A consumer brand wants a battery-powered humanoid toy robot for children from four years, made under contract and sold in toy shops. It should walk forwards and backwards, dance, play tunes and talk. Each foot should visibly leave the floor, and the arms and head should move along. It takes orders from an infrared remote, supplied separately, and from eight buttons on its body.

It will be used on hard indoor floors, dropped on carpets and posed by hand. Children will lean on it, grab its limbs and hold a leg while it runs; none of this may break it. Parents change the cells with a household screwdriver, and a cell put in backwards must do no harm. The toy must meet the toy safety rules of its markets (EN 71, EN 62115, ASTM F963). The contract maker should need no skilled adjustment on the line.

| Need | Target or limit |
|---|---|
| Volume | 100,000 a year |
| Size, feet side by side | at most 235 high, 145 wide, 90 mm deep |
| Mass with cells | at most 360 g |
| Walking speed, both ways | at least 35 mm/s |
| Clearance under the lifted foot, mid-step | at least 2 mm |
| Child leaning on the head | 50 N, no damage |
| Push on a foot, any side | 25 N, no damage |
| Leg held while running | no damage |
| Gaps that close in motion | never wide enough for a 5 mm rod |
| Supply | 4.5 V from retail alkaline cells |
| Play on one set of cells | at least 1 hour |
| Remote's signal | infrared, 38 kHz |
| Factory cost without remote | at most 9 US dollars |

The designer's answer:

**1. Loads first**

Planned mass is 275 g, but the parts add up to nearer 320, so the weight is 0.32 × 9.81 = 3.1 N. That is small beside what a child does: 50 N on the head and 25 N on a foot. The child sizes the legs; the weight sizes the motor.

**2. Walking both ways on one motor**

- Feet on ratchet rollers are the cheapest gait, but they only roll one way, so one motor cannot walk the robot backwards. They also never leave the floor.
- A servo at each hip and ankle does everything, but needs at least four drives. The 9 dollar cost rules that out.
- I choose two cranks, 180° apart on one shaft. Each leg hangs on its crank pin, and its top is pinned to a slider that runs up and down. The foot then follows a long ellipse, and reversing the motor reverses the walk.

The throw is 2.5 mm, which lifts a foot 5 mm. The hip lies 21 mm above the pin and the ankle 91.5 mm below the hip, so a step is 2 × 91.5 × 2.5 / 21 = 21.8 mm. Two steps a turn mean that 35 mm/s needs 48 rpm.

**3. Staying upright on one foot**

The feet's inner edges lie 15 mm from the middle. Shifting the body that far at each step would need a second mechanism. Instead, the soles have wings that reach under the body and pass between each other. The left sole has two, at toe and heel, reaching 11 mm past the middle. The right has one wide wing between them, reaching 13.5 mm past, and two stubs. The fore-and-aft gap between wings is 22.5 mm, against a relative travel of 21.8 mm.

**4. Level soles**

A foot fixed to its leg would tilt by 6.8°. Its toe, 42 mm ahead of the ankle, would dip 5 mm and use up the whole lift. A second link, 11 mm behind the first, makes a parallelogram that keeps the sole level.

Moulded pivots need about 0.2 mm of play, which would make the robot rock. A spring in each foot presses the toe down with 6.5 N × 8.5 mm = 55 N mm, against an estimated 40 × 320 / 275 = 47 from the weight. The pivots stay loaded on one side, and their holes are offset by 0.09 mm to suit.

**5. Motor, gears and clutch**

A size 130 brushed motor lies across the chest. At 4.2 V behind the bridge I count on 0.5 mN m at 7,000 rpm. Four spur stages, 10:31, 10:32, 10:33 and 10:36, give 118:1. At 66 % efficiency the crank gets 0.5 × 118 × 0.66 = 39 N mm at 59 rpm. Lifting the weight takes 3.1 × 2.5 = 8 N mm; with friction and the ankle springs I allow 25. A worm drive is more compact, but at about 30 % it would leave only 18.

The motor's free speed at 4.2 V is 12,500 × 4.2 / 6 = 8,750 rpm, which puts its stall near 2.5 mN m, or 195 N mm at the crank. A clutch in the last gear therefore slips at 60 to 90 N mm. Its spring presses the gear onto six sloping studs with about 11.5 N. With a leg held at mid-step, it lets go at 5.5 to 8 N on the ankle.

**6. Legs that take a push**

- Crankshaft: steel, 5 mm. A sideways 25 N at the sole gives 25 × 97 = 2,430 N mm at the shaft's end. The flat leaves a section modulus of 9.0 mm³ in its weakest direction, hence up to 270 MPa against a yield of 390.
- Crank pin: 5.8 mm, 25 × 94.5 / 19.2 = 123 MPa. Acetal yields at 65, so the cranks are die-cast zinc (220).
- Drive link: acetal, with a web 12 × 2.5 mm. A push from the front gives 25 × 65.7 / 60 = 27 MPa below the crank eye. I estimate 50 in the bend there.
- Leaning child: the head rests on the torso's collar, and the torso on the gearbox. With 50 N on the left foot alone, the foot tips on its inner edge, 15 mm out, and 50 × 15 / 26 = 29 N presses on the tips of its two wings. The heel wing joins the foot 33 mm from its tip, where half of that gives 14.5 × 33 / 18 = 27 MPa. Within a stride it can take up to two thirds, or about 35 MPa, close to the limit of ABS at about 40, with the sharp corner at the joint not yet counted.

**7. Arms and head without more motors**

A horn on the right drive link rocks the right arm by ±10°. A fork on that arm's lever turns the neck by ±14°, and the neck swings the left arm the other way. Arms and helmet grip their shafts through squeezed O-rings that slip at about 0.04 N m, so a child can pose them without overloading the forks. Lugs stop the head at 26°, which protects its wires.

**8. Cells, board and wires**

Three AA cells would run longer, but add about 35 g and need a bay some 12 mm taller, where the switch and speaker sit. Three AAA cells fit across the back in a bay 50 × 33 mm. Ribs at each plus end let only a cell's cap through, so a reversed cell makes no contact.

One board, 48.6 × 41.8 mm, stands behind the buttons. It carries the eight tactile switches. The voice controller, motor bridge and infrared receiver are planned on it but not in the model yet; nor is the software for dances, tunes and speech shown. The belly panel is dark polycarbonate that passes infrared, so the receiver needs no visible window, only an opening in the shell behind the panel. Pairs of 28 AWG wire run to cells, motor, speaker and, through a groove in the neck, eye lamps. No wire runs to a limb or the chest shell.

**Making, at 100,000 a year**

- Shells, buttons, feet and gearbox: moulded ABS, mostly 1.6 mm walls with 1° of draft, split into halves so that most open straight. Soles, shoulder caps and gearbox halves need a slide each.
- Visor, belly panel and eye lens: moulded polycarbonate.
- Links, sliders, levers and neck: moulded acetal.
- Gears: acetal and nylon by turns, so that unlike plastics meet at every mesh.
- Cranks: die-cast zinc, drafted along the pin; the link's bore follows the taper.
- Crankshaft and pivot pins: cold-headed and knurled. Only the crankshaft's flats are milled.
- Contacts: stamped phosphor bronze, nickel-plated.
- Springs: coiled from steel wire. Board: two-layer FR4.
- Bought: motor, speaker, switches, lamps, plugs, O-rings, gear pins, screws, cells.

**Assembly and service**

1. Load gear pins, gears, clutch and motor into the right gearbox half; screw on the left.
2. Press on the cranks. The shaft's flats allow only the opposed position.
3. Fit sliders, links, leg fronts and feet; pin the ankles; close the legs.
4. Close the arms round their levers and slide them onto the gearbox's axles; stand the head in its socket.
5. Fit the back, then the board, and plug in all leads while the front is open.
6. Lower the body onto the chest with its buttons; drive six screws from behind.
7. Fit cells and door.

Flats, shoulders and pegs place the parts, and a press stop the motor pinion, so nothing needs skilled adjustment. Parents open only the door, whose screw is captive. Repair starts with the six torso screws.

**Check against the brief**

| Target | Verdict |
|---|---|
| Volume | Suited: moulds, dies and headers give nearly every shape, and one piece is milled |
| Size | Met: 210 × 130 × 80 mm, against 235 × 145 × 90 |
| Mass | Planned 275 g; adding up the parts gives nearer 320 g. Under 360 either way, with 40 g left for what replaces the wings; to be weighed |
| Speed | 43 mm/s calculated on fresh cells; to be tested |
| Foot clearance | 5 mm nominal, about 5 − 2.2 × 320 / 275 = 2.4 at the outer edge with the worst mouldings; to be tested |
| 50 N on head | To be tested: the left sole's wings come close to their limit, and what replaces them must be worked out for this load |
| 25 N on foot | Shaft, crank pin and link stay below yield; the link's bend and the sole's lugs to be tested |
| Held leg | Clutch slips below stall torque; to be tested |
| Closing gaps | **Missed.** The waist gap stays at about 1.2 to 4.8 mm between the faces, but it is wider at the thigh's rounded corners and still narrows there by about 3. Before release the thigh's corners must be reshaped to keep this gap under 5 mm. The wings close from 44 to 0.7 mm. The gap under the back of the shin works between about 0.5 and 4.8. The shin's swing alone takes 4.2 of them, so its back edge hangs only 2.6 above the foot; 0.2 higher, it would let the rod in. The pivots' play alone is as much, so the tolerances at waist and shin must be added up before release, and both gaps tried with a 5 mm rod on the first mouldings |
| 4.5 V | Met: three AAA cells, 3 × 1.5 = 4.5 V |
| One hour | 0.45 A walking and talking, so 0.45 Ah; whether the cells give that and still 35 mm/s must be worked out from their discharge curve, then tested |
| Remote | 38 kHz receiver planned on the board; to be tested |
| Safety standards | To be tested; the closing gaps are the open point |
| Cost | Not costed, which must be done before release. One motor, one board and screwed mouldings serve it; the mechanism that must replace the wings adds to it |

Weak spots I accept or must settle:

- On a 5 mm finger between the wings, the clutch limits the force to about 90 / (2 × 2.5 × 0.6) × 21 / 91.5 = 7 N, and to more as the gap closes further. No child's finger may be left to that, and no other shape of wing cures it, since the gap must exceed the 21.8 mm that the wings travel past each other. Before release they must give way to a mechanism that shifts the body over the standing foot. The model below has neither this mechanism nor the reshaped thigh corners yet: it still has the wings.
- A 70 N sideways push would bend the crankshaft: 270 × 70 / 25 = 756 MPa. The crank pin fails too, at 344 against 220. If the standards' abuse tests load a leg that hard, both must be made thicker.
- Drops on carpet and pulls on the arms aren't worked out. The sole's lugs, neck and shoulder axles need that first, then drop and pull tests.
- There are 42 different plastic mouldings, so tooling is the main outlay.
- No sensor reads the crank, so the robot may stop in mid-step.

design.py (build123d, millimetres) builds the pieces and their assembly, and ends with product, the parts list, where each made piece names the folder of its shop programs. Its other words: bodies: what moves as one, the first standing still; joins: how the copies of a body hold; joints: a tree, each at 0 in the pose drawn; loops: pins that close a linkage; couples: gears, screws, belts and cables; followers: pushed along until they touch; springs: their two ends; cables: drawn only; order: each copy with the way it comes from, and how far; show: about six seconds of the product at work; yearly: how many are made in a year; spec: the ratings, loads, sizes and flows of such a product; drives: what moves each axis; balances: it walks, flies, swims or balances. Part 1 of 3:

FILE: design.py
"""Walking toy robot, 210 high: one motor lifts and swings the legs, swings the arms and turns the head."""

import math
from bisect import bisect
from functools import cache
from itertools import accumulate

from build123d import *

# x points to the robot's left, y to its back. Shells and links are drawn in place for the left, standing side.

# ---------------------------------------------------------------- mouldings and screws
WALL, RIB, DRAFT, RIB_DRAFT, BOSS_DRAFT = 1.6, 1.2, 1, 0.5, 0.6
PLAY, GAP, RELIEF, PROUD = 0.2, 0.15, 0.8, 0.3  # running play, gap round an inlay, height of armour plates and of inlays
SCREW_D, SCREW_HEAD, PILOT, CLEAR = 2, 3.8, 1.6, 2.3  # tapping screws for plastics
SHORT, MEDIUM, LONG, PELVIS_SCREW = 6, 8, 16, 20  # their lengths
BOSS, WELL, TUBE, SEAT, SKIRT = 4.4, 4.4, 6.6, 1.5, 1.2  # screw boss; head's well, its outside, floor and locating skirt
SUNK_HEAD, SWITCH_SCREW = 4.1, 4  # mouth of a countersink, length of the switch's screws
PEG, PEG_POST, PEG_LENGTH = 2, 3.4, 2.5  # pegs that line up half shells
LIP, LIP_LAND, LIP_GAP = 0.7, 0.75, 0.1  # the stepped lip in a seam: its height, the wall that is left outside it, its play

# ---------------------------------------------------------------- bought units, by their data sheets
DC_MOTOR_D = 20.1  # can diameter
DC_MOTOR_FLATS = [15.1]  # thickness over the can's flats; none if it is round
DC_MOTOR_BODY = 25  # length of the can and its end cap
DC_MOTOR_CAP = 5  # length of the end cap
DC_MOTOR_TABS = 3  # length of the terminals behind it
DC_MOTOR_SHAFT = 2  # shaft diameter, round
DC_MOTOR_SHAFT_L = 9  # shaft's end from the front
DC_MOTOR_BOSS = 6.1  # boss round the shaft, diameter
DC_MOTOR_BOSS_H = 1.6  # boss height
DC_MOTOR_SCREWS = []  # threads in the front from the middle, along x; none if it is clamped
DC_MOTOR_THREAD = 0  # their thread
DC_MOTOR_VENTS = []  # cooling windows in the can, height; none if closed
SPEAKER_D = 28  # outside diameter
SPEAKER_H = 5  # depth over all
SPEAKER_RIM = 2  # width of the gasket on the rim
SPEAKER_RIM_H = 0.6  # gasket thickness
SPEAKER_TRAY = 2.6  # basket depth, rim to floor
SPEAKER_FLOOR = 22  # diameter of the basket's floor
SPEAKER_CUP = 13.5  # magnet cup diameter
SPEAKER_VENT = 2.2  # vents in the floor

# ---------------------------------------------------------------- walking linkage
CRANK_Z, THROW, ROD = 97, 2.5, 21  # crank axis, crank radius, crank pin to hip
LIFT = 2 * THROW
CRANK_PIN_Z = CRANK_Z - THROW
HIP_Z, ANKLE_Z, LEVEL_Y = CRANK_PIN_Z + ROD, 24, 11  # the levelling link lies LEVEL_Y behind the drive link
# The pivots have 0.2 of play, but their loads never change sides. An ankle spring presses each toe down with 55 N mm, and the weight, at the end of a step
# and with its inertia, works against it with 40 at most; the weight also always tilts the standing leg inward. So each running hole lies SEATED off its pin,
# and the robot stands upright with its play taken up. As link and wings bend, the lifted sole's outer edge sinks by 1.1 of its 5 mm,
# and by 2.2 at the mouldings' limits.
SEATED = 0.09
PIN_D, PIN_TAIL_D, PIN_TAIL, PIN_HEAD_D, PIN_HEAD = 3.6, 3, 5.2, 5.4, 0.8  # shouldered pivot pin
EYE, EYE_D, TIGHT = 3.6, 7.2, 0.08  # length and outside of a link's eye; a knurled pin is so much larger than its hole
PIN_LENGTH = EYE + 1.5 * PLAY
ANKLE_PIN_D, BARREL_X = (3, 3.6, 4.2), (22.6, 37.4)  # the ankle pin's steps: in the inner lug, in the link's barrel, in the outer lug
LONG_EYE, LONG_EYE_D, LAND = 16, 9.6, 3.5  # the drive link's eye on the crank pin bears on a land at each end
HIP_X, CRANK_X, LEVEL_X, ANKLE_BOSS = 14.2, 19.4, 27, 5.4  # the shoulders of the pins at hip, crank and heel; the levelling link's boss
DRIVE_PATH = [(15.5, HIP_Z), (15.5, 110), (CRANK_X + PLAY, 103), (CRANK_X + PLAY, 89.5), (BARREL_X[0], 84.5), (BARREL_X[0], ANKLE_Z)]  # its inner face
DRIVE_OUTLINE = [(EYE_D / 2 - 0.1, HIP_Z), (6, 103), (6, 45), (EYE_D / 2 - 0.1, ANKLE_Z)]  # half of it, seen from the side
DRIVE_RIDGE = [(37, ANKLE_Z), (37, 88.8), (35, 90), (35, 97), (29, 99.5), (21.4, 105.5), (17.9, 112.4)]  # its rib, which the leg's screws clamp
LEVEL_PATH = [(15.5, HIP_Z), (15.5, 109), (23.5, 88), (23.5, ANKLE_Z)]
LEVEL_RIDGE = [(LEVEL_X, ANKLE_Z), (LEVEL_X, 28.5), (29.8, 32), (29.8, 86), (20.1, 107), (17.9, 112.4)]
LINK, LINK_RIB, LEVEL_WIDTH = 2.5, 2, 4.6  # a link's web and rib
SPUR_Y, SPUR_Z, SPUR_TONGUE, SPRING_PEG = -8.5, 17.5, 3.4, 2.2  # the ankle spring's seat on the drive link, and the pegs in its ends
ANKLE_SPRING_D, ANKLE_SPRING_WIRE, ANKLE_SPRING_COILS, ANKLE_SPRING_FREE = 5.5, 0.5, 7, 22  # 6.5 N as fitted
SPUR_X = BARREL_X[0] + LINK / 2
HORN, HORN_PIN = 23.5, 3  # the right drive link rises this far above its hip to swing the arms
HORN_OUTLINE = [(2.9, HIP_Z, 0), (2, HIP_Z + HORN + 2, 1.8)]
SLIDER_X, SLIDER = 8.8, 2.4
SLIDER_OUTLINE = [(6.7, 95.4, 4.2), (15.3, 95.4, 4.2), (15.3, 119.3, 3), (3, 121, 3), (-6.7, 125.7, 3), (-15.3, 125.7, 4.2), (-15.3, 111.2, 4),
                  (-4, 106, 3), (6.7, 103.5, 2)]
GUIDES, GUIDE_D, GUIDE_SCREW, GUIDE_WASHER = [(11, 105), (-11, 121)], 4.6, 5, 6.5  # the pegs that the sliders run on
GUIDE_TOP = SLIDER_X + SLIDER + GAP

# ---------------------------------------------------------------- gearbox
MODULE, PINION_TEETH, WHEEL_TEETH, SHIFT, BACKLASH = 0.5, 10, (31, 32, 33, 36), 0.3, 0.08  # 118 to 1
ADDENDUM, MOTOR_ADDENDUM = 0.9, 0.75  # of the pinions, in modules; the motor's passes through the seat of the motor's boss
MOTOR_Z, *GEAR_Z = [CRANK_Z + sum(MODULE * (PINION_TEETH + z) / 2 for z in WHEEL_TEETH[k:]) for k in range(4)]
GEAR_END, GEAR_PIN_D, GEAR_PIN, GEAR_HUB = 5.4, 2, 15, 4  # half a gear's length, its steel pin, its hub
GEAR_FACES = [((-5.4, -3.4), (-3.4, -0.2)), ((-2.9, -0.9), (-0.9, 5.4)),
              ((3, 5.4), (0.1, 3))]  # wheel and pinion of each compound gear, along x
PINION_FACES, OUTPUT_FACES = (-5.8, -2), (-0.3, 2.6)
# Overload clutch: the spring presses the output gear with 11.5 N on the disc's studs, which centre it. Only the gear slides, and it lets go between
# 0.06 and 0.09 N m. The tooth force takes up the play of shaft, sleeve, third gear and pin (0.31) along the line of action, which opens the last mesh
# by 0.1 and leaves it a contact ratio of 1.2
CLUTCH_D, CLUTCH, SLEEVE_D = 14, 1.5, 7.2  # the disc and its sleeve
STUD_R, STUDS, STUD_D, STUD, STUD_SLOPE = 5.7, 6, 2, 0.5, 35
GEAR_STOPS = [(7.3, CRANK_Z), (-7.3, CRANK_Z)]  # posts that keep the lifted gear in mesh
SPRING_D, SPRING_WIRE, SPRING_COILS, SPRING_FREE = 9, 0.8, 2.5, 9.4
SHAFT_D, SHAFT_SEAT_D, SHAFT_COLLAR_D, SHAFT_COLLAR_X = 5, 5.3, 9.2, (-7.1, -5.9)  # crankshaft: journals, the disc's seat, the spring's collar
SHAFT_END_D, SHAFT_FLAT, SHAFT_END, HUB_START = 4.8, 1.9, 17.5, 11.4  # its ends with their flats, and the shoulders for the cranks
BEARING_D, BEARING_X = 8.6, HUB_START - PLAY  # the case's bosses that it runs in
CRANK_D, CHEEK_D, CHEEK_X, CRANK_PIN_D, CRANK_DRAFT, CRANK_PILOT = 8.8, 7.8, 16.4, 5.8, 0.7, 1.8  # a crank's hub, cheek and pin
CRANK_END = CRANK_X + LONG_EYE + 2 * PLAY
SPRING_LENGTH = OUTPUT_FACES[0] - SHAFT_COLLAR_X[1]
CASE_X, CASE_Y, CASE_WALL, CASE_BOTTOM, CASE_TOP = 8.6, 11.6, 1.2, 85.9, 149.4
CASE_SCREWS = [(-11, 102.7), (12.6, 127.4), (-11.3, 147.3)]  # the floor of the cells' bay rests on the second one's boss
CASE_CUT_Z, CASE_CUT_Y = 87.5, 5.8  # the case is open under the output gear, where the pelvis closes it
ROOF = 0.8  # the wall under the ear is so much thicker, since it carries the torso
EAR_X, EAR_Y, EAR_TOP, EAR_SCREW_Z = 3.3, 4.5, 163.6, 152.5  # the ear that carries the arm levers and the neck, and is screwed to the back
AXLE_D, AXLE_END, STUB_D, STUB_Z = 3.6, 18, 4, 155.4  # its axles for the levers, and the neck's stub that stands in it
MOTOR_X, MOTOR_TAB_Y, MOTOR_SEAT_D = 0.5, 6.6, DC_MOTOR_BOSS + 0.05  # the size 130 motor's front, its terminals, the seats of its two bosses
TOWER_D, TOWER_BORE, TOWER_CUT = 9.8, 7.2, 1.7  # the tower with the front seat is open so far under the axis, for the first gear
DUCT_Z, DUCT, DUCT_Y, DUCT_X = 147.4, 1.9, 4.5, 13  # two ribs on the right half hold the four leads from the back
DOWEL_D = 2.8  # pegs that line up the case's halves
GEAR_PIN_ROOM = 0.15  # play of the gear pins' ends in the left half, which carries them but leaves the lining up to the pegs

# ---------------------------------------------------------------- torso
TORSO_ROWS = [(85.5, 10, -3, 3), (86.1, 12, -9, 9), (88.5, 13.8, -16, 15), (94, 15.2, -21, 19.5), (99, 17, -22, 20.2), (105, 20.6, -22.5, 20.5),
              (111.5, 24.1, -22.5, 21), (119.5, 25, -22.5, 21), (123.5, 29.6, -23.5, 21), (135, 30.3, -25, 21), (141, 31.5, -25.5, 21), (147, 35, -25.5, 21),
              (154, 35.5, -25.3, 21), (161, 35.4, -24, 20.5), (166, 35, -20.5, 18.5), (168.7, 34, -17, 16), (170.6, 28, -13.5, 13),
              (172, 20, -9.5, 9.5), (172.6, 14, -3, 3)]
YOKE_ROWS = [(166, 12, 33, -13, 12.5), (170, 12.5, 32, -11, 10.5), (172.4, 13.3, 27.5, -7.8, 7.8), (173.6, 14.3, 22, -4.5, 4.5), (174, 15.5, 19, -2, 2)]  # z, from, to
BREAST = [(8, 161.8, 3), (17, 169, 1), (31, 166.3, 2), (32.6, 149, 3), (28.6, 138, 2), (14, 135.5, 0)]  # half outlines (x, z, corner radius)
FLANK = [(20.6, 124.5), (27, 125), (27.5, 135.5), (20.6, 134.2)]
VENTS, VENT_WIDTH = [((25.6, 145), (28.3, 141.6)), ((24, 142.4), (25.9, 140))], 1.6
KEY_PLATE = [(11.5, 160.2, 10), (21.2, 153, 8), (21.2, 139, 10), (16.5, 129, 3.5)]
PLATE_Y, KEY_SEAT_Y, KEY_TOP_Y = -27, -25.2, -27.7  # a pressed key is flush with the plate
KEY_PLACES = [(0, 154.6, 0), (10.4, 153.5, -28), (16, 145.3, -90), (13.4, 135.5, -110)]  # x, z, turn
KEYS = KEY_PLACES + [(-x, z, -turn) for x, z, turn in KEY_PLACES[1:]]
KEY_LENGTH, KEY_WIDTH, KEY_R, KEY_FLANGE, KEY_STEM = 8.6, 5.6, 2, 0.8, 2.2
KEY_GAP, KEY_TRAVEL = 0.35, 0.25  # free way before a key meets its switch, and the switch's stroke
KEY_FOOT, KEY_STOP = (2.95, 4.25, -1.1, 1.1), 0.7  # a key's two feet land on the board after this way, and spare the switch
BUTTON_Z, BUTTON_D, BEZEL_D = 141, 9.6, 14.6
BELLY_ROWS = [(80, 19, -22, -10), (90, 20, -24.7, -10), (100, 21.5, -26.6, -10), (109, 23, -27.4, -10), (118, 27, -27, -10),
              (128, 28, -27.2, -10), (141, 28, -27.3, -10)]
BELLY_OUTLINE = [(0, 85.2, 2), (7, 88.8, 1.5), (13, 87.8, 1.6), (16, 110.5, 1), (18.5, 112.5, 1.6), (18.8, 127.3, 1.6)]
BELLY_NECK = [(14.5, 124, 0), (14.5, 127, 0), (8, 128.2, 4), (8.2, 138.6, 0.5), (4.6, 133.2, 7)]
BELLY_RIDGE = [(6.3, 81, 0), (8.3, 110, 3), (4.5, 117.5, 2)]
BELLY_WING = [(11, 112.5), (22, 114), (22, 124.5), (7.5, 124.5), (7.5, 119)]
BELLY_Y, BELLY_SCREWS, IR_Z = -19.5, [(0, 96), (0, 113)], 123  # floor of the panel's pocket, infrared receiver
IR_WINDOW = (-8.5, 8.5, 120, 131)  # its window, which clears the board's screws too
TORSO_SCREWS, TORSO_JOINT_Y = [(22.2, 125.6), (-22.2, 125.6), (29.3, 164.6), (-29.3, 164.6)], -7
PELVIS_SCREWS, PELVIS_SEAT_Y, PELVIS_TUBE_Y = [(11, 90), (-11, 90)], 11.5, 17  # they close the cradle round the gearbox
HIP_WINDOW, HIP_WINDOW_Y = (13, 30, 99, 111), (-8, 16)  # way out for the links, behind the thigh
CRADLE_X, CRADLE_Z = 4.5, 90.5  # ribs that locate the gearbox
TORSO_LIPS = [(20, 40, 112.5, 148.5), (-40, -20, 112.5, 148.5), (12, 25, 168, 175), (-25, -12, 168, 175)]  # from, to, bottom, top
PACK_OUTLINE, PACK_Y = [(5, 124.9, 2), (7.5, 128.3, 2), (28.3, 128.3, 3), (28.3, 168.6, 4)], 26.5  # battery pack
DOOR_OUTLINE, DOOR_SCREW_Z = [(3.3, 125.9, 2), (4.5, 130.3, 1), (25.9, 130.3, 3), (25.9, 165.5, 3)], 128.8
DOOR_SCREW, DOOR_BOSS, DOOR_HOLE, WAIST_D, WAIST = 7, 0.7, 1.8, 1.5, 2.6  # the screw's waist is captive in the door's hole
TONGUE_X, TONGUE_WIDTH, TONGUE = 13, 5, 1.2  # the door's two tongues
DOOR_RIB_X, GRIP_X, GRIP_Z, GRIP_PITCH, GRIPS = 7, 9, 134.7, 2.5, 3  # its ribs over the cells and its thumb grooves
CELL_D, CELL_LENGTH, CELL_PITCH, BAY_Z = 10.3, 44.3, 11, 148  # three cells IEC R03 (AAA)
BAY_X, BAY_Y, BAY_FLOOR = 25, 13.4, 1.5  # end walls and floor of their bay
DIVIDER_X, DIVIDER, DIVIDER_HEIGHT = 18, 1.1, 3  # ribs between the cells
CELL_Y, CELL_Z = BAY_Y + CELL_D / 2 + 0.05, [BAY_Z + k * CELL_PITCH for k in (-1, 0, 1)]
STRIP, CONTACT_WIDTH, CONTACT_TOP, CONTACT_R, LEAF_WIDTH, LEAF_LEAN = 0.2, 6.6, 9.8, 0.7, 3.4, 10  # battery contacts
FLAP, FLAP_R, FLAP_ANGLE, FLAP_Y = 0.9, 0.4, 45, (1, 7.8)  # their bent edges fill the grooves behind the bay's ribs
# At a plus end the ribs stand 0.3 before the free leaf, and only the cell's cap passes between them: a reversed cell makes no contact
GROOVE, RIB_GAP, MINUS_RIB_X, PLUS_RIB_X = 1, 4.2, 22.85, 20.95
LEAF_PRELOAD = -9  # a free leaf stands this many degrees more open than against its cell
TAIL_WIDTH, TAIL, TAIL_R = 3, 2.8, 0.5  # their tails, bent over behind the floor
SPEAKER_Z, SPEAKER_Y, POD_Y = 103.5, 21, 23.5
GRILLE, GRILLE_SLOT = [(-8.4, 6), (-5, 9), (-1.7, 10.4), (1.7, 10.4), (5, 9), (8.4, 6)], 1.7  # height from the middle and half length of each slot
SWITCH_Z, SWITCH_EAR_X, SWITCH_LEVER, SWITCH_TRAVEL = 122.5, 7.5, 3, 3
SWITCH_SEAT_X, SWITCH_SEAT_Z, SWITCH_POD = 10.3, 3.2, (-12.3, 12.3, 112.5, 129.5)

# ---------------------------------------------------------------- board
BOARD_Y, BOARD = -17.2, 1.2  # its front face
BOARD_OUTLINE = [(13, 118.5, 1), (13, 129.3, 1), (24.3, 129.3, 1.5), (24.3, 160.3, 1.5)]
BOARD_SCREW_X, BOARD_SCREW_Z, BOARD_REST_Z = 5.7, 128.3, 149.1  # it lies on two bars of the gearbox and is screwed to the lower one
BOARD_SCREWS, BOARD_KEEPERS = [(BOARD_SCREW_X, BOARD_SCREW_Z), (-BOARD_SCREW_X, BOARD_SCREW_Z)], [(20.5, 157.3), (-20.5, 157.3)]  # posts in the chest
BOARD_BACK = BOARD_Y + BOARD
BOARD_HOLE, TACT_HEIGHT = 2.2, 2.5
SOCKET_X, SOCKET_Y, SOCKET_Z = {"speaker": -12, "cells": -4, "eyes": 4, "motor": 12}, BOARD_BACK + 2, 155.4  # their floors; they open upward
SOCKET_HEIGHT, PLUG_HEIGHT, PLUG_PITCH = 4.1, 6.5, 1.25  # JST GH, two poles
POLE_X = {1: -PLUG_PITCH / 2, 2: PLUG_PITCH / 2}  # from a socket's middle; pole 1 is the plus of the cells and of the lamps

# ---------------------------------------------------------------- head
HELMET_ROWS = [(175, 7, -3, 3), (175.6, 10, -10, 8), (178, 13, -15, 12.5), (183, 15.4, -17.5, 16), (190, 16, -17.5, 17.5), (197, 15.6, -17.3, 17),
               (202, 13.6, -15.5, 14.5), (206, 9.8, -11, 10.5), (208, 5.5, -6, 6), (208.6, 2, -2, 2)]
CREST_ROWS = [(194, 3.5, -10, 15), (200, 5.8, -17.4, 17.2), (204, 6, -15.2, 14.6), (207.5, 5.8, -11, 10.8), (209.4, 4.6, -6, 6), (210, 3, -2, 2)]
EAR_ROWS = [(180, 12, -2, 2), (181, 15.5, -4.5, 4.5), (185, 17.7, -7, 7), (192, 17.6, -7.5, 7.5), (199, 16.7, -6, 6), (202, 15, -4, 4), (203, 11, -2, 2)]
CHIN = [(4.5, 177.2, 1.5), (10.3, 180.8, 1.5), (10.3, 183.3, 0.8)]
VISOR_OUTLINE = [(10, 184.8, 4), (12.8, 196.5, 3.4), (5, 201, 3.4), (0, 199, 4)]
EYE_SLIT = [(2.4, 193.4), (6.2, 193.7), (9.2, 196.3), (6.4, 196.6)]
VISOR_Y, VISOR_SCREW, LENS, LAMPS = -11.3, [(0, 188.4)], 1.2, [(5.9, 194.9), (-5.9, 194.9)]
LENS_PLATE = [(4.5, 187.4), (9.6, 193), (9.6, 197.2)]
LAMP_D, LAMP_Y, LEAD = 3, -7, 1.25  # T-1 lamps, with a lead on either side of the axis
HEAD_SCREW, HEAD_PEGS = [(0, 194.9)], [(9.3, 181.6), (-9.3, 181.6)]
NECK_Z, NECK_D = 173.2, 18
COLLAR_Z, NECK_JOURNAL, NECK_FLANGE, NECK_WAY, NECK_RING_Z = 170.6, 9, 12.6, 2.6, 179.6  # neck spigot with its wire groove and its friction ring
NECK_SHELF_X, NECK_SHELF = 8.5, 2.4  # the shelf in the helmet that grips the ring
STOP_X, STOP, STOP_Z = (5.6, 7.6), 1.6, 172.1  # lugs under the helmet, which take a twist of the head
STOP_RECESS, STOP_FLOOR_Z = [(2.8, 0), (2.85, 2.8), (4.2, 4.8), (6.4, 4.8), (8.1, 2.2), (8.15, 0)], 171.7  # a quarter of their way in the collar
BALL_X, BALL_Z, BALL_D, BALL_STEM = 7, 166.3, 3, 2.4  # its two balls, which lie in the arm levers' forks

# ---------------------------------------------------------------- arms
SHOULDER_Z, ARM_POSE = 157, 7
UPPER_ROWS = [(129, 45, 57, -6.5, 7), (137, 44.6, 57.4, -6.5, 7), (143, 44, 56.6, -7, 7), (149, 39.2, 55, -7.8, 7.8), (154, 37.8, 53.7, -8.8, 8.8),
              (160, 37.8, 52, -8.5, 8.5), (163.5, 38.7, 50, -6, 6), (165, 41, 47, -2, 2)]
FOREARM_ROWS = [(107.5, 47, 60.5, -3, 3), (108, 44.5, 63, -8.5, 7), (110, 43, 65, -11, 9), (120, 42.3, 64.6, -11.5, 10), (130, 42.6, 63.4, -10.5, 10.5),
                (134, 43.8, 62, -9, 9.5), (135.5, 45.5, 59.5, -6.5, 7), (136, 48, 56, -2.5, 2.5)]
PALM_ROWS = [(91.5, 56.5, 60.5, -2.5, 2.5), (92.5, 55, 61.7, -6.3, 6.3), (96, 53, 62.1, -7.5, 7.5), (101, 48, 62.2, -7.8, 7.5),
             (105, 48, 61.5, -7, 6.7), (113, 49, 60.5, -6, 6)]
BRACER = [(47, 112), (61, 112), (60.5, 127), (56.5, 131.5), (50.5, 131.5), (46.5, 127)]
MIDDLE_FINGER = [(53.8, 97), (61.4, 97), (61.6, 89.5, 4), (55.5, 83.6, 5), (45.5, 81, 1.9), (44, 85.6, 1.9), (51.6, 88.4, 2), (53.8, 92, 2)]
OUTER_FINGER = [(56.6, 96), (60.8, 96), (60.9, 89.8, 4), (55.2, 84.3, 5), (48.5, 82.6, 1.3), (47.5, 86, 1.3), (53.4, 87.6, 2), (56.6, 91, 2)]
THUMB = [(51, 106, 1.5), (45.8, 102.5, 3), (43.8, 96.5, 4), (44.6, 91, 1.5), (48.5, 91.6, 1.5), (48, 96.5, 2), (53, 100.5, 1.5)]
FINGER = 3.5
CAP_ROWS = [(33, -13.3, 13.3, 142.2, 170.7), (45, -12.8, 12.8, 142.6, 169.8), (52, -11.9, 11.9, 143, 166), (56.5, -10.2, 10.2, 143.5, 160.5),
            (59, -6.5, 6.5, 145.5, 156), (59.8, -2, 2, 149.5, 153)]  # x, front, back, bottom, top
CAP_X, CAP_MID_Z, CAP_CORNER = 37, 151.5, [(37, 149), (43, 141)]
CAP_TIERS = [([(36, 138), (57, 138), (51.5, 175), (36, 175)], 0.5), ([(36, 138), (51, 138), (43, 175), (36, 175)], 1.1)]  # its stepped plates, and their heights
CAP_NOTCH = [(30, -8.3, 0), (57.4, -7.6, 5.5), (57.4, 7.6, 5.5), (30, 8.3, 0)]  # way out for the upper arm
FIN, FIN_X = [(10, 154, 2), (10.6, 166.5, 6), (3.5, 174.5, 3)], 41.3
CAP_SCREW, CAP_PAD_Y, ARM_SCREWS, SPIGOT_D = [(49, 152.8)], 10, [(53.5, 117), (55.3, 102)], 3.4  # one screw in the forearm, one in the hand
ARM_LIPS = [(40, 70, 111, 132)]
LEVER_D, LEVER_FLANGE_D, LAND_D, LEAD_IN = 7.2, 9.6, 9.4, 0.5  # the flanges have a lead-in for the torso's halves
WALL_X, HUB_X, ARM_WALL_X, RING_X = 33.5, 36.3, (37.6, 39.7), 43  # faces that locate the lever and the arm
RING_BORE, RING_CORD, RING_SEAT = 7, 1.5, 9.7  # the O-rings of shoulders and neck, squeezed 17 %; they slip at about 0.04 N m
FORK_X, PRONG, LEVER_BORE = 18.4, 1.8, 3.4

# ---------------------------------------------------------------- legs and feet, the depths
LEG_X, LEG_Y = 30, -4  # the leg's middle and its seam
LEG_ROWS = [(16, 14.2, -15, 17.6), (28, 14.6, -15.5, 18.1), (40, 15.4, -16.5, 19.5), (49, 15.4, -16.5, 20.5), (55, 13.3, -15, 18), (59, 13.7, -15.7, 17.2),
            (65, 14, -16, 17), (72, 13.7, -15.7, 17.2), (77, 11.5, -14.5, 17.5), (86, 11.2, -15, 18), (93, 11.3, -15, 18)]
# The thigh's top is bevelled to follow the waist, so that the gap between their faces stays under 5, too narrow for a fingertip
THIGH_TOP_ROWS = [(96, 19.6, 41.3, -15, 18), (101, 22.6, 41.1, -14.8, 17.5), (106, 25.3, 40.4, -13.4, 15), (107.8, 26.2, 39.4, -11.5, 9.5), (109, 28, 37, -6.5, -1)]
KNEE_ROWS = [(57, 3, -13, -5), (58.5, 8, -17, -5), (62, 11.3, -19, -5), (66, 12, -19.5, -5), (70, 9.8, -18.5, -5), (72.3, 5.8, -16.8, -5), (73, 2.5, -13, -5)]
KNEE_Z, KNEE_D, KNEE_WIDTH = 65, 12, 30.5
CALF = [(5, 27, 2), (9.5, 31, 2), (10.3, 43.5, 2)]
SHIN_OUTLINE = [(12.2, 23.6, 2), (12.5, 42.7, 3.4)]
THIGH_OUTLINE = [(0, 73.6, 12), (6, 73, 6), (10.4, 69.6, 0.5), (10.6, 73, 1), (6.3, 76.8, 2), (5.8, 85.6, 2)]
THIGH_HOLLOW = [(4.6, 75.1, 1), (4.6, 84.3, 1)]
SHIN_Y, SHIN_SCREW_Z, THIGH_Y, THIGH_SCREW_Z, PANEL_SEAT = -10.5, 33, -9.5, 79.5, 1.9  # pocket floors and screws
LEG_SCREWS, LEG_PEGS = [(34, 86), (34, 50)], [(34.5, 102), (39.3, 35)]
LEG_LIPS = [(LEG_X, 50, 23, 105), (10, LEG_X, 23, 82)]
LEG_NOTCHES = [(28, 104.5, -7.4, 6.6), (25.5, 102.5, 6, 14)]  # ways out for the two links: outer x, top, front, back
# The shin's swing moves its back edge by 4.2 over the heel, so the edge hangs low enough to keep that gap under 5
NOTCH_Z, CUFF = 83.5, [(-30, 24.2), (LEG_Y, 20.3), (30, 23.1)]  # their bottom, and the leg's lower edge (y, z)
FOOT_ROWS = [(-3, 14.8, 57, -42.2, 38.2, -18), (4, 15.1, 56, -41.8, 37.8, -18), (9, 15.5, 51, -39.5, 35, -16), (14.5, 16, 46.5, -35, 29.5, -12),
             (19.5, 17, 43.5, -30, 21.5, -9), (23, 19.5, 40.7, -26, 8, -11), (25, 24, 36, -22, -4, -14),
             (25.6, 28, 32, -18.5, -12, -15)]  # z, inner, outer, toe, heel, widest line
FOOT_FULLNESS = (3.6, 3)  # of its outline at the toe and at the heel
FOOT_PLATES = [([(23.5, -15, 0), (24.5, -38.5, 2), (37.5, -38.5, 2), (36.5, -15, 0)], 0.6), ([(28.7, -15, 0), (29.6, -37.3, 1), (32.4, -37.3, 1), (31.7, -15, 0)], 1.2),
               ([(40.5, -28, 1.5), (51.5, -21, 3), (51.5, 8, 6), (43, 19, 1.5)], 0.8)]  # instep, its ridge and the outer flank, and their heights
SOLE, FOOT_TOP, TONGUE_Y, FOOT_SCREWS = 4.4, 19.5, -17.2, [(33, -29), (34, 26.5)]
SOLE_POCKET = [(2.2, 17.9, 52.6, -38.6, 34.8, -18), (5, 17.8, 52.7, -38.7, 34.9, -18)]
OPENING_X, OPENING_R, THROAT = 16.2, 11, (19.7, 40.7, -5, 19, 10)  # the opening for the shin and the links
# The wings (tip, front, back) reach past the middle and pass between each other. The right sole has stubs in line with the left one's wings, so that under the
# body it bears from 26 before its ankle to 23 behind
TOE_WING, HEEL_WING = (-40.5, -34.5), (32, 37.6)
LEFT_WINGS, RIGHT_WINGS = [(-11, *TOE_WING), (-11, *HEEL_WING)], [(12.5, *TOE_WING), (-13.5, -12, 9.5), (12.5, *HEEL_WING)]
WING_TIP, WING_ROOT_X = 2.6, 10  # they thin toward the tip
LUG, LUG_FLARE = 3.4, 1  # the sole's three lugs, and how much wider each side is at the root


# ---------------------------------------------------------------- sketches and features
ADD, CUT, KEEP, TOOL = Mode.ADD, Mode.SUBTRACT, Mode.INTERSECT, Mode.PRIVATE
X, Y, Z = Plane.YZ, Plane.XZ, Plane.XY  # sketch planes, named by their axis; points on them are (y, z), (x, z) and (x, y)


def at(plane, place):
    """The sketch plane at that coordinate of its axis."""
    return plane.offset(-place if plane is Y else place)


def both(points):
    """A symmetric outline from its half."""
    return [*points, *((-u, *rest) for u, *rest in reversed(points) if u)]


def pair(u, v):
    return [(u, v), (-u, v)]


def shape(points, r=0, grow=0):
    """A polygon through (u, v) or (u, v, corner radius), with its sides moved out by grow."""
    flat = [Vector(p[0], p[1]) for p in points]
    turn = math.copysign(1, sum(a.cross(b).Z for a, b in zip(flat, flat[1:] + flat[:1])))
    corners = []
    for k, point in enumerate(points):
        a, b = (flat[k] - flat[k - 1]).normalized(), (flat[(k + 1) % len(flat)] - flat[k]).normalized()
        radius = point[2] if len(point) > 2 else r
        radius = radius and max(radius + grow * math.copysign(1, turn * a.cross(b).Z), 0.4)
        corners.append((flat[k] + (a + b).cross(Vector(0, 0, turn)) * grow / (1 + a.dot(b)), radius))
    with BuildSketch(mode=TOOL) as sketch:
        Polygon(*[(c.X, c.Y) for c, _ in corners][:: int(turn)], align=None)
        for corner, radius in corners:
            if radius:
                fillet(sketch.vertices().sort_by_distance(corner)[0], radius)
    return sketch.sketch


def rect(u0, u1, v0, v1, r=0, grow=0):
    return shape([(u0, v0), (u1, v0), (u1, v1), (u0, v1)], r, grow)


def discs(places, d):
    with BuildSketch(mode=TOOL) as sketch:
        with Locations(*places):
            Circle(d / 2)
    return sketch.sketch


def slot(a, b, width):
    a, b = Vector(a), Vector(b)
    with BuildSketch(mode=TOOL) as sketch:
        with Locations((a + b) / 2):
            SlotCenterToCenter((b - a).length, width, rotation=math.degrees(math.atan2((b - a).Y, (b - a).X)))
    return sketch.sketch


def pad(sketch, plane, start, end, mode=ADD, taper=DRAFT, edge=0):
    """Extrudes the sketch along the plane's axis; it narrows from start to end by the draft, and its far edge may be rounded."""
    frame = Plane(at(plane, start).origin, plane.x_dir, Vector(*map(abs, plane.z_dir)) * math.copysign(1, end - start))
    solids = []
    for face in (frame.location.inverse() * (at(plane, start) * sketch)).faces():
        with BuildPart(mode=TOOL) as feature:
            extrude(face, abs(end - start), dir=(0, 0, 1))
            if taper:
                draft(feature.faces().filter_by(Plane.XY, reverse=True), Plane.XY, taper)
            if edge:
                fillet(feature.edges().group_by(Axis.Z)[-1], edge)
        solids.append(frame.location * feature.part)
    return place(solids, mode)


def pin(places, d, plane, start, end, mode=ADD, taper=0, lead=0):
    """Round bosses, pegs or holes, of diameter d at start. lead: a chamfer at a peg's tip or a hole's mouth."""
    length, way = abs(end - start), Vector(*map(abs, plane.z_dir)) * math.copysign(1, end - start)
    r, tip = d / 2, d / 2 - length * math.tan(math.radians(taper))
    mouth = [(r + lead, 0), (r, lead)] if lead and mode is CUT else [(r, 0)]
    nose = [(tip, length - lead), (tip - lead, length)] if lead and mode is not CUT else [(tip, length)]
    one = revolve(Y * shape([(0, 0), *mouth, *nose, (0, length)]), Axis.Z, mode=TOOL)
    return place([Plane(at(plane, start).from_local_coords(p), z_dir=way).location * one for p in places], mode)


def spun(profile, plane, centre=(0, 0), mode=ADD, side=0, seam=0):
    """Revolves (radius, place along the plane's axis) about that axis. side: only the half before (-1) or behind (1) y = seam."""
    way = Vector(*map(abs, plane.z_dir))
    frame = Plane(plane.from_local_coords(centre), x_dir=(0, 0, 1) if plane is X else (1, 0, 0), z_dir=way)
    solid = frame.location * revolve(Y * shape(profile), Axis.Z, mode=TOOL)
    return place(solid & beside(side, seam) if side else solid, mode)


def beside(side, seam=0):
    """All that lies before (-1) or behind (1) y = seam."""
    return Solid.make_box(400, 200, 400, Plane((-200, seam - 200 * (side < 0), -100)))


def place(solids, mode):
    """Applies a feature to the piece that is being built, or hands it back as a tool."""
    solids = [s for part in (solids if isinstance(solids, list) else [solids]) for s in part.solids()]
    if mode is not TOOL:
        add(solids, mode=mode)
    return Part(solids)


def boss(places, plane, tip, root, d=BOSS):
    pin(places, d, plane, tip, root, taper=-BOSS_DRAFT)


def pilot(places, plane, mouth, end):
    pin(places, PILOT, plane, mouth, end, CUT, BOSS_DRAFT, lead=0.3)


def countersink(places, d, mouth, end):
    pin(places, d, Y, mouth, end, CUT, lead=(SUNK_HEAD - d) / 2)


def wells(places, plane, floor, mouth, mode=CUT):
    return pin(places, WELL, plane, floor, mouth, mode, taper=-BOSS_DRAFT)


def screw_seats(places, plane, joint, way):
    """The hole through a well's floor, and the skirt that centres the other half's boss. The head lies on the side way of the joint."""
    pin(places, CLEAR, plane, joint, joint + way * SEAT, CUT)
    pin(places, BOSS + 0.15, plane, joint - way * SKIRT, joint, CUT, lead=0.2)


def pegs(places, seam, root):
    """Posts with pegs, in a rear half."""
    boss(places, Y, seam + PLAY, root, PEG_POST)
    pin(places, PEG, Y, seam + PLAY, seam - PEG_LENGTH, lead=0.4)


def peg_holes(places, seam, end):
    pin(places, PEG + 0.15, Y, seam, end, CUT, BOSS_DRAFT, lead=0.3)


def pocket(outline, floor, mode=CUT, grow=0, x=0):
    """The drafted pocket of an inlay in a front half; grown by a rib's thickness, the wall round it."""
    return pad(Pos(x, 0) * shape(both(outline), grow=GAP + grow + 12 * math.tan(math.radians(DRAFT))), Y, floor - 12, floor + (SEAT if grow else 0), mode)


def mirrored(part):
    with BuildPart() as other:
        add(mirror(part, Plane.YZ, mode=TOOL))
    return other.part


# ---------------------------------------------------------------- sculpted bodies
UPRIGHT = Plane(origin=(0, 0, 0), x_dir=(0, 0, 1), z_dir=(0, 1, 0))  # rows: z, x from, x to, front, back
SIDEWAYS = Plane.XY  # rows: x, front, back, bottom, top


def station(s, u0, u1, v0, v1, n0, n1, mid, slope, side):
    """The outline at station s: u0 to u1 wide at mid, v0 to v1 deep, n0 and n1 full (2 an ellipse, 6 nearly square). It leans in from mid by slope."""
    u, half, edges = (u0 + u1) / 2, (u1 - u0) / 2, []
    for deep, power in ((v1 - mid, n1), (v0 - mid, n0)):
        lean = min(slope * abs(deep), 0.6 * half)
        turns = [k * math.pi / 200 for k in range(201)]
        rise = [math.sin(t) ** (2 / power) if 0 < k < 200 else 0 for k, t in enumerate(turns)]
        fine = [(u + (half - lean * r) * math.copysign(abs(math.cos(t)) ** (2 / power), math.cos(t)), mid + deep * r) for t, r in zip(turns, rise)]
        run = [0, *accumulate(map(math.dist, fine, fine[1:]))]
        points = [Vector(s, *between(fine, run, run[-1] * k / 16)) for k in range(17)]
        ways = [Vector(0, -lean, way * deep).normalized() * (run[-1] / 16) for way in (1, -1)]
        edges.append(Edge.make_spline(points, ways, parameters=list(range(17)), scale=False))
    return Wire([edges[side < 0], Edge.make_line((s, u0, mid), (s, u1, mid))] if side else edges)


def between(rows, run, s):
    k = min(bisect(run, s), len(run) - 1)
    t = (s - run[k - 1]) / (run[k] - run[k - 1])
    return [a + (b - a) * t for a, b in zip(rows[k - 1], rows[k])]


def stride(a, b):
    return math.hypot(b[0] - a[0], max(abs(q - p) for p, q in zip(a[1:5], b[1:5])))


def flowing(rows):
    """Close rows on curves that pass through the given ones and never overshoot them."""
    steps = list(map(stride, rows, rows[1:]))
    rates = [[(q - p) / h for p, q in zip(a, b)] for a, b, h in zip(rows, rows[1:], steps)]
    slopes = [rates[0], *([2 * p * q / (p + q) if p * q > 0 else 0 for p, q in zip(a, b)] for a, b in zip(rates, rates[1:])), rates[-1]]
    out = []
    for k, h in enumerate(steps):
        for t in (i / math.ceil(5 * h) for i in range(math.ceil(5 * h))):
            out.append([(1 + 2 * t) * (1 - t) ** 2 * a + t * (1 - t) ** 2 * h * p + t * t * (3 - 2 * t) * b + t * t * (t - 1) * h * q
                        for a, b, p, q in zip(rows[k], rows[k + 1], slopes[k], slopes[k + 1])])
    return [*out, list(rows[-1])]


def sunk(rows, wall):
    """The rows of the surface that lies wall inside the given one (outside, if negative)."""
    way, out = math.copysign(1, wall), []
    for row in rows:
        near = [(r, math.sqrt(wall**2 - (r[0] - row[0]) ** 2)) for r in rows if abs(r[0] - row[0]) < abs(wall)]
        sizes = [sign * way * max(sign * way * r[i] + reach for r, reach in near) for i, sign in ((1, 1), (2, -1), (3, 1), (4, -1))]
        if rows[0][0] + wall <= row[0] <= rows[-1][0] - wall and min(sizes[1] - sizes[0], 2 * (row[7] - sizes[2]), 2 * (sizes[3] - row[7])) > 1.6:
            out.append([row[0], *sizes, *row[5:]])
    return out


@cache
def body(rows, wall=0, side=0, plane=UPRIGHT, taper=1.5, step=2):
    """A smooth solid through rows (station, from, to, front, back, fullness in front, fullness behind, widest line), or the room that lies wall inside it.
    side: -1 or 1 gives only what lies before or behind the widest line; a room reaches past it, so that a half shell is the one less the other."""
    fine = sunk(flowing(rows), wall) if wall else flowing(rows)
    run = [0, *accumulate(map(stride, fine, fine[1:]))]
    count = max(round(run[-1] / step), 14)
    even = [between(fine, run, run[-1] * k / count) for k in range(count + 1)]
    wires = []
    for k, row in enumerate(even):
        a, b = even[max(k - 1, 0)], even[min(k + 1, count)]
        steep = min(math.hypot(1, max(abs(b[1] - a[1]), abs(b[2] - a[2])) / (b[0] - a[0])), 4)
        wires.append(plane * station(*row[:7], row[7] - 0.3 * side * (wall > 0), math.tan(math.radians(taper)) * steep, side))
    return Solid.make_loft(wires)


def centred(rows, x=0, mid=0, n=(3, 3)):
    """Full rows from (z, half width, front, back)."""
    return tuple((z, x - half, x + half, front, back, *n, mid) for z, half, front, back in rows)


def spread(rows, mid=0, n=(3, 3)):
    """Full rows from (station, from, to, front, back), with the widest line after them where it differs from mid."""
    return tuple((*row[:5], *n, row[5] if len(row) > 5 else mid) for row in rows)


def seam(rows, wall):
    """The outline, in a body's seam, of the room that lies wall inside it."""
    fine = sunk(flowing(rows), wall)
    with BuildSketch(mode=TOOL) as sketch:
        with BuildLine():
            sides = [Spline([(row[k], row[0]) for row in (*fine[:-3:5], fine[-1])]) for k in (1, 2)]
            for end in (0, 1):
                Line(sides[0] @ end, sides[1] @ end)
        make_face()
    return sketch.sketch


def lip(rows, zones, side, y=0, mode=None):
    """The stepped joint of two half shells, inside the zones: a lip on the rear one (1), its rebate in the front one (-1)."""
    outer, inner, play = (LIP_LAND + LIP_GAP, WALL - LIP_GAP, 0) if side > 0 else (LIP_LAND, WALL + 0.5, LIP_GAP)
    with BuildSketch(mode=TOOL) as band:
        add(seam(rows, outer))
        add(seam(rows, inner), mode=CUT)
    return pad(band.sketch & Sketch([rect(*zone, grow=play) for zone in zones]), Y, y, y - LIP - play, mode or (ADD if side > 0 else CUT), 0)


def raised(rows, sketch, start, end, side=0, height=RELIEF, plane=Y, **how):
    """A plate that stands proud of a body inside an outline."""
    return body(rows, -height, side, **how) & pad(sketch, plane, start, end, TOOL)


TORSO, BELLY = centred(TORSO_ROWS, n=(4.5, 6.5)), centred(BELLY_ROWS, mid=-15, n=(2.6, 2.6))
HELMET, CREST, EARS = centred(HELMET_ROWS, n=(2.6, 2.3)), centred(CREST_ROWS, n=(4, 4)), centred(EAR_ROWS, n=(5, 5))
UPPER_ARM, FOREARM, PALM = spread(UPPER_ROWS, n=(3.5, 3.5)), spread(FOREARM_ROWS, n=(3.4, 3.4)), spread(PALM_ROWS, n=(3.6, 3.6))
CAP, FOOT = spread(CAP_ROWS, CAP_MID_Z, (3.4, 2.4)), spread(FOOT_ROWS, n=FOOT_FULLNESS)
LEG, KNEE = centred(LEG_ROWS, LEG_X, LEG_Y, (3, 4.2)) + spread(THIGH_TOP_ROWS, LEG_Y, (3, 4.2)), centred(KNEE_ROWS, LEG_X, -8, (2.6, 2.6))
YOKE = spread(YOKE_ROWS)
CUPPED = dict(plane=SIDEWAYS, taper=0)  # a cup takes its draft from rows that taper


# ---------------------------------------------------------------- torso
def torso_middle():
    """The room that ends halfway through the wall."""
    return body(TORSO, WALL / 2, step=2.6)


def torso_ports(side, mode=CUT):
    """The openings in the seam: shoulders, neck with its stops, cranks and hips."""
    (x0, x1, z0, z1), hub, cheek = HIP_WINDOW, CRANK_D / 2 + 0.5, THROW + CHEEK_D / 2 + 0.5
    return place([spun([(0, -40), (LEVER_D / 2 + PLAY / 2, -40), (LEVER_D / 2 + PLAY / 2, 40), (0, 40)], X, (0, SHOULDER_Z), TOOL),
                  *(spun([(0, s * 12.5), (hub, s * 12.5), (hub, s * (CHEEK_X - 0.5)), (cheek, s * (CHEEK_X - 0.5)), (cheek, s * 25), (0, s * 25)], X, (0, CRANK_Z), TOOL)
                    for s in (1, -1)),
                  pin([(0, 0)], NECK_JOURNAL + PLAY, Z, COLLAR_Z - 3, NECK_Z + 2, TOOL),
                  *(pad(shape([(s * x, side * y) for x, y in STOP_RECESS]), Z, STOP_FLOOR_Z, NECK_Z + 2, TOOL, 0) for s in (1, -1)),
                  *(pad(rect(s * x0, s * x1, z0, z1, 1), Y, -side * 0.5, HIP_WINDOW_Y[side > 0], TOOL) for s in (1, -1))], mode)


def torso_hubs(side):
    """Shoulder hubs and neck collar, each with a thrust face outside and inside."""
    for s in (1, -1):
        spun([(0, s * WALL_X), (5, s * (WALL_X + 0.1)), (7.5, s * (WALL_X + 1.2)), (7.2, s * (HUB_X - 0.2)), (0, s * HUB_X)], X, (0, SHOULDER_Z), side=side)
    spun([(0, COLLAR_Z - 0.1), (7, COLLAR_Z + 0.1), (10.5, COLLAR_Z + 0.5), (9.8, NECK_Z - 0.3), (0, NECK_Z)], Z, side=side)


def cradle(side):
    """Ribs in the pelvis that hold the gearbox's round end from below, and the screws' bosses, which hold it from the sides."""
    for x in (CRADLE_X, -CRADLE_X):
        pad(rect(x - RIB / 2 - 0.1, x + RIB / 2 + 0.1, 80, CRADLE_Z), Y, side * 20, side * 1.5, taper=RIB_DRAFT)
    pad(rect(-PELVIS_SCREWS[0][0], PELVIS_SCREWS[0][0], 80, TORSO_ROWS[0][0] + WALL + PLAY), Y, side * 8, 0)  # the crotch's floor, with draft
    boss(PELVIS_SCREWS, Y, 0, side * 20)
    for x, z in PELVIS_SCREWS:  # a web joins each boss to the corner
        s = math.copysign(1, x)
        pad(rect(x - s * 1.9, x + s * 6, 80, z), Y, side * 20, side * PLAY, taper=RIB_DRAFT)
    if side > 0:
        boss(PELVIS_SCREWS, Y, PELVIS_SEAT_Y - SEAT, 20, TUBE - PLAY)
    pad(case_outline(0.05), X, -CASE_X - 0.05, CASE_X + 0.05, CUT, 0)


def torso_skin(side):
    """The half body, with the yoke on each shoulder."""
    add(body(TORSO, side=side))
    add([body(YOKE, side=side), mirror(body(YOKE, side=side), Plane.YZ, mode=TOOL)])


def key_outline(grow=0):
    return rect(-KEY_LENGTH / 2, KEY_LENGTH / 2, -KEY_WIDTH / 2, KEY_WIDTH / 2, KEY_R, grow)


def chest_recess(mode=CUT):
    return pad(shape(both(KEY_PLATE), grow=-RIB), Y, BOARD_Y - 2, KEY_SEAT_Y, mode)


def make_torso_front():
    with BuildPart() as inside:
        pocket(BELLY_OUTLINE, BELLY_Y, ADD, RIB)
        boss(TORSO_SCREWS, Y, TORSO_JOINT_Y, -30)
        boss(BOARD_KEEPERS, Y, BOARD_Y - PLAY, -30, PEG)
        cradle(-1)
        add(torso_middle(), mode=KEEP)
    with BuildSketch() as armour:
        add([shape(both(BREAST)), shape(FLANK, 1.2), shape([(-x, z) for x, z in FLANK], 1.2)])
        for (ax, az), (bx, bz) in VENTS:
            add([slot((s * ax, az), (s * bx, bz), VENT_WIDTH) for s in (1, -1)], mode=CUT)
    with BuildPart() as shell:
        torso_skin(-1)
        add(body(TORSO, -RELIEF, -1) & pad(armour.sketch, Y, -4, -30, TOOL, 0))
        pad(shape(both(KEY_PLATE)), Y, -20, PLATE_Y, edge=0.6)  # the plate round the keys
        spun([(0, PLATE_Y + 1), (BEZEL_D / 2, PLATE_Y + 1), (BEZEL_D / 2 - 0.2, PLATE_Y - 0.9, 0.5),
              (BUTTON_D / 2 + 1, PLATE_Y - 0.9), (BUTTON_D / 2, PLATE_Y - 0.3), (0, PLATE_Y - 0.3)], Y, (0, BUTTON_Z))  # bezel
        add(body(TORSO, WALL, -1), mode=CUT)
        chest_recess()
        lip(TORSO, TORSO_LIPS, -1)
        add(inside.part)
        torso_hubs(-1)
        pocket(BELLY_OUTLINE, BELLY_Y)
        pad(shape(both(BELLY_NECK), grow=GAP), Y, KEY_SEAT_Y + GAP, -30, CUT, 0)
        pad(rect(*IR_WINDOW, 1), Y, BELLY_Y, BELLY_Y + SEAT, CUT, 0)
        pad(Sketch([Pos(x, z) * Rot(0, 0, turn) * key_outline(PLAY) for x, z, turn in KEYS]), Y, KEY_SEAT_Y, -30, CUT, 0)
        pin([(0, BUTTON_Z)], BUTTON_D + 2 * PLAY, Y, KEY_SEAT_Y, -30, CUT)
        pin(BELLY_SCREWS, CLEAR, Y, BELLY_Y, BELLY_Y + SEAT, CUT)
        pilot(TORSO_SCREWS, Y, TORSO_JOINT_Y, TORSO_JOINT_Y - MEDIUM)
        pilot(PELVIS_SCREWS, Y, 0, PELVIS_SEAT_Y - PELVIS_SCREW - 0.6)
        torso_ports(-1)
    return shell.part

def bay(grow=0):
    return rect(-BAY_X, BAY_X, BAY_Z - 1.5 * CELL_PITCH, BAY_Z + 1.5 * CELL_PITCH, 0.8, grow)


def bay_pocket(mode=CUT):
    deep = PACK_Y + 1 - BAY_Y
    return pad(bay(deep * math.tan(math.radians(RIB_DRAFT))), Y, PACK_Y + 1, BAY_Y, mode, RIB_DRAFT)


def back_pockets(mode=CUT):
    """Seen from inside: the speaker's seat and the switch's."""
    return place([spun([(0, 8), (SPEAKER_D / 2 + 0.3, 8), (SPEAKER_D / 2 + 0.1, SPEAKER_Y), (SPEAKER_D / 2 - 2, SPEAKER_Y),
                        (SPEAKER_D / 2 - 2.1, POD_Y - WALL), (0, POD_Y - WALL)], Y, (0, SPEAKER_Z), TOOL),
                  pad(rect(-SWITCH_SEAT_X, SWITCH_SEAT_X, SWITCH_Z - SWITCH_SEAT_Z, SWITCH_Z + SWITCH_SEAT_Z, 0.5), Y, 17, POD_Y - WALL, TOOL)], mode)


def tongue_slots(mode=CUT):
    z0, z1 = BAY_Z + 1.5 * CELL_PITCH - 0.4, DOOR_OUTLINE[-1][1] + TONGUE + 0.3
    return place([pad(rect(x - TONGUE_WIDTH / 2 - 0.5, x + TONGUE_WIDTH / 2 + 0.5, z0, z1), Y, 10, PACK_Y - WALL + 0.1, TOOL, RIB_DRAFT)
                  for x in (TONGUE_X, -TONGUE_X)], mode)


CONTACTS = {"end": [(-1, CELL_Z[0]), (1, CELL_Z[2])], "bridge": [(1, BAY_Z - CELL_PITCH / 2), (-1, BAY_Z + CELL_PITCH / 2)]}  # which end wall, and height
PLUS_ENDS = list(zip((-1, 1, -1), CELL_Z))


def contact_ribs():
    """A rib on either side of each leaf. The contacts stand in the groove behind them."""
    for plus, z in PLUS_ENDS:
        for s, face in ((plus, PLUS_RIB_X), (-plus, MINUS_RIB_X)):
            for way in (1, -1):
                pad(rect(s * face, s * (BAY_X - GROOVE), z + way * RIB_GAP / 2, z + way * (CELL_PITCH / 2 + 0.3)), Y, BAY_Y, BAY_Y + CONTACT_TOP - 1, taper=RIB_DRAFT)


def make_torso_rear():
    with BuildPart() as inside:
        pad(bay(BAY_FLOOR + 0.2), Y, PACK_Y, BAY_Y - BAY_FLOOR, taper=RIB_DRAFT)
        boss(TORSO_SCREWS, Y, TORSO_JOINT_Y - SKIRT, 30, TUBE)
        for x, z in TORSO_SCREWS[2:]:  # the upper tubes are joined to the shoulders' corners
            s = math.copysign(1, x)
            pad(rect(x - s * 2.2, x + s * 10, z - 2.2, z + 10, 0.5), Y, 22, PLAY, taper=BOSS_DRAFT)
        boss([(0, EAR_SCREW_Z)], Y, EAR_Y, BAY_Y)
        cradle(1)
        add(torso_middle(), mode=KEEP)
    with BuildPart() as shell:
        torso_skin(1)
        pad(shape(both(PACK_OUTLINE)), Y, 12, PACK_Y, edge=0.8)  # battery pack
        pad(discs([(0, SPEAKER_Z)], SPEAKER_D + 4.4), Y, 8, POD_Y, edge=1.2)  # speaker pod
        pad(rect(*SWITCH_POD, 2), Y, 17, POD_Y)
        pin(PELVIS_SCREWS, TUBE, Y, 6, PELVIS_TUBE_Y, taper=BOSS_DRAFT)
        add(body(TORSO, WALL, 1), mode=CUT)
        lip(TORSO, TORSO_LIPS, 1)
        add(inside.part)
        torso_hubs(1)
        back_pockets()
        bay_pocket()
        for z in (BAY_Z - CELL_PITCH / 2, BAY_Z + CELL_PITCH / 2):
            pad(rect(-DIVIDER_X, DIVIDER_X, z - DIVIDER / 2, z + DIVIDER / 2), Y, BAY_Y, BAY_Y + DIVIDER_HEIGHT)
        contact_ribs()
        pad(shape(both(DOOR_OUTLINE)), Y, PACK_Y - WALL, PACK_Y + 1, CUT, 0)
        tongue_slots()
        pad(Sketch([rect(s * (BAY_X - GROOVE), s * BAY_X, z - TAIL_WIDTH / 2 - 0.1, z + TAIL_WIDTH / 2 + 0.1)
                    for s, z in CONTACTS["end"] + CONTACTS["bridge"]]), Y, BAY_Y, BAY_Y - BAY_FLOOR, CUT, 0)
        pad(Sketch([slot((-x, SPEAKER_Z + z), (x, SPEAKER_Z + z), GRILLE_SLOT) for z, x in GRILLE]), Y, POD_Y - WALL, POD_Y, CUT, 0)
        pad(rect(-(SWITCH_LEVER + SWITCH_TRAVEL) / 2, (SWITCH_LEVER + SWITCH_TRAVEL) / 2, SWITCH_Z - SWITCH_LEVER / 2,
                 SWITCH_Z + SWITCH_LEVER / 2, grow=0.5), Y, POD_Y - WALL, POD_Y, CUT, 0)
        countersink(pair(SWITCH_EAR_X, SWITCH_Z), CLEAR, POD_Y, POD_Y - WALL)
        wells(TORSO_SCREWS, Y, TORSO_JOINT_Y + SEAT, 30)
        screw_seats(TORSO_SCREWS, Y, TORSO_JOINT_Y, 1)
        wells(PELVIS_SCREWS, Y, PELVIS_SEAT_Y, 30)
        pin(PELVIS_SCREWS, CLEAR + 0.2, Y, 0, PELVIS_SEAT_Y, CUT, BOSS_DRAFT)
        pilot([(0, EAR_SCREW_Z)], Y, EAR_Y, LONG - EAR_Y + 0.6)
        pin([(0, DOOR_SCREW_Z)], SCREW_HEAD + PLAY, Y, PACK_Y - WALL, PACK_Y - WALL - DOOR_BOSS, CUT)
        pilot([(0, DOOR_SCREW_Z)], Y, PACK_Y - WALL - DOOR_BOSS, 18)
        torso_ports(1)
    return shell.part


def make_belly_panel():
    with BuildPart() as blank:
        pad(shape(both(BELLY_OUTLINE)), Y, BELLY_Y, -30)
        pad(shape(both(BELLY_NECK)), Y, KEY_SEAT_Y, -30, taper=0)
    with BuildPart() as room:
        pad(shape(both(BELLY_OUTLINE), grow=-RIB), Y, BELLY_Y, -30)
        add(body(BELLY, WALL, step=4), mode=KEEP)
        pin(BELLY_SCREWS, BOSS, Y, BELLY_Y, -30, CUT, -BOSS_DRAFT)
    with BuildPart() as panel:
        add(body(BELLY, step=4))
        add(raised(BELLY, Sketch([shape(both(BELLY_RIDGE)), shape(BELLY_WING, 1), shape([(-x, z) for x, z in BELLY_WING], 1)]), -18, -30, step=4))
        add(blank.part, mode=KEEP)
        add(room.part, mode=CUT)
        pilot(BELLY_SCREWS, Y, BELLY_Y, BELLY_Y + SEAT - SHORT - 0.5)
    return panel.part


def make_key():
    with BuildPart() as key:
        pad(key_outline(), Y, KEY_SEAT_Y + 1, KEY_TOP_Y, edge=0.7)
        pad(rect(-2.2, 2.2, -KEY_WIDTH / 2 - KEY_FLANGE, KEY_WIDTH / 2 + KEY_FLANGE, 0.5), Y, KEY_SEAT_Y + 1, KEY_SEAT_Y, taper=0)
        pad(key_outline(-RIB), Y, KEY_SEAT_Y + 1, KEY_TOP_Y + WALL, CUT, edge=0.4)
        pad(rect(-KEY_STEM / 2, KEY_STEM / 2, -KEY_WIDTH / 2 + 1, KEY_WIDTH / 2 - 1), Y, KEY_TOP_Y + 1, KEY_SEAT_Y + 1, taper=0)
        pin([(0, 0)], KEY_STEM, Y, KEY_SEAT_Y + 1, BOARD_Y - TACT_HEIGHT - KEY_GAP, taper=DRAFT)
        pad(Sketch([Rot(0, 0, turn) * rect(*KEY_FOOT) for turn in (0, 180)]), Y, KEY_SEAT_Y + 1, BOARD_Y - KEY_STOP, taper=RIB_DRAFT)
        pad(slot((-1.7, 0), (1.7, 0), 1.6), Y, KEY_TOP_Y, KEY_TOP_Y + 0.3, CUT, 0)
    return key.part


def make_chest_button():
    r, top, back, tip = BUTTON_D / 2, KEY_TOP_Y - 0.3, KEY_SEAT_Y + 1, BOARD_Y - TACT_HEIGHT - KEY_GAP
    with BuildPart() as button:
        spun([(0, top + 0.5), (1, top + 0.5), (1.2, top), (2.6, top), (2.8, top + 0.4), (3.4, top + 0.4), (3.6, top),
              (r - 0.1, top + 0.1, 0.5), (r, KEY_SEAT_Y), (r + KEY_FLANGE, KEY_SEAT_Y),
              (r + KEY_FLANGE, back), (r - RIB, back), (r - RIB - 0.1, top + 1.8), (KEY_STEM / 2 + 0.1, top + 1.8), (KEY_STEM / 2 - 0.05, tip), (0, tip)], Y)
    return button.part


def make_battery_door():
    top, under = DOOR_OUTLINE[-1][1], PACK_Y - WALL
    with BuildPart() as door:
        pad(shape(both(DOOR_OUTLINE), grow=-GAP), Y, under, PACK_Y, edge=0.3)
        for x in (TONGUE_X, -TONGUE_X):
            pad(rect(x - TONGUE_WIDTH / 2, x + TONGUE_WIDTH / 2, top - 3, top + TONGUE), Y, under, under - TONGUE)
        for x in (DOOR_RIB_X, -DOOR_RIB_X):
            pad(rect(x - RIB / 2, x + RIB / 2, CELL_Z[0] - 3, CELL_Z[2] + 3), Y, under, CELL_Y + CELL_D / 2 + 2 * PLAY, taper=0)
        pad(Sketch([slot(*pair(GRIP_X, GRIP_Z + k * GRIP_PITCH), RIB) for k in range(GRIPS)]), Y, PACK_Y, PACK_Y - 0.4, CUT, 0)
        pin([(0, DOOR_SCREW_Z)], SCREW_HEAD - PLAY, Y, under, under - DOOR_BOSS)
        countersink([(0, DOOR_SCREW_Z)], DOOR_HOLE, PACK_Y, under - DOOR_BOSS)
    return door.part


LEAF = (BAY_X - CELL_LENGTH / 2 - (CONTACT_R + STRIP) * (1 + math.cos(math.radians(LEAF_LEAN)))) / math.sin(math.radians(LEAF_LEAN))  # its tip reaches the cell
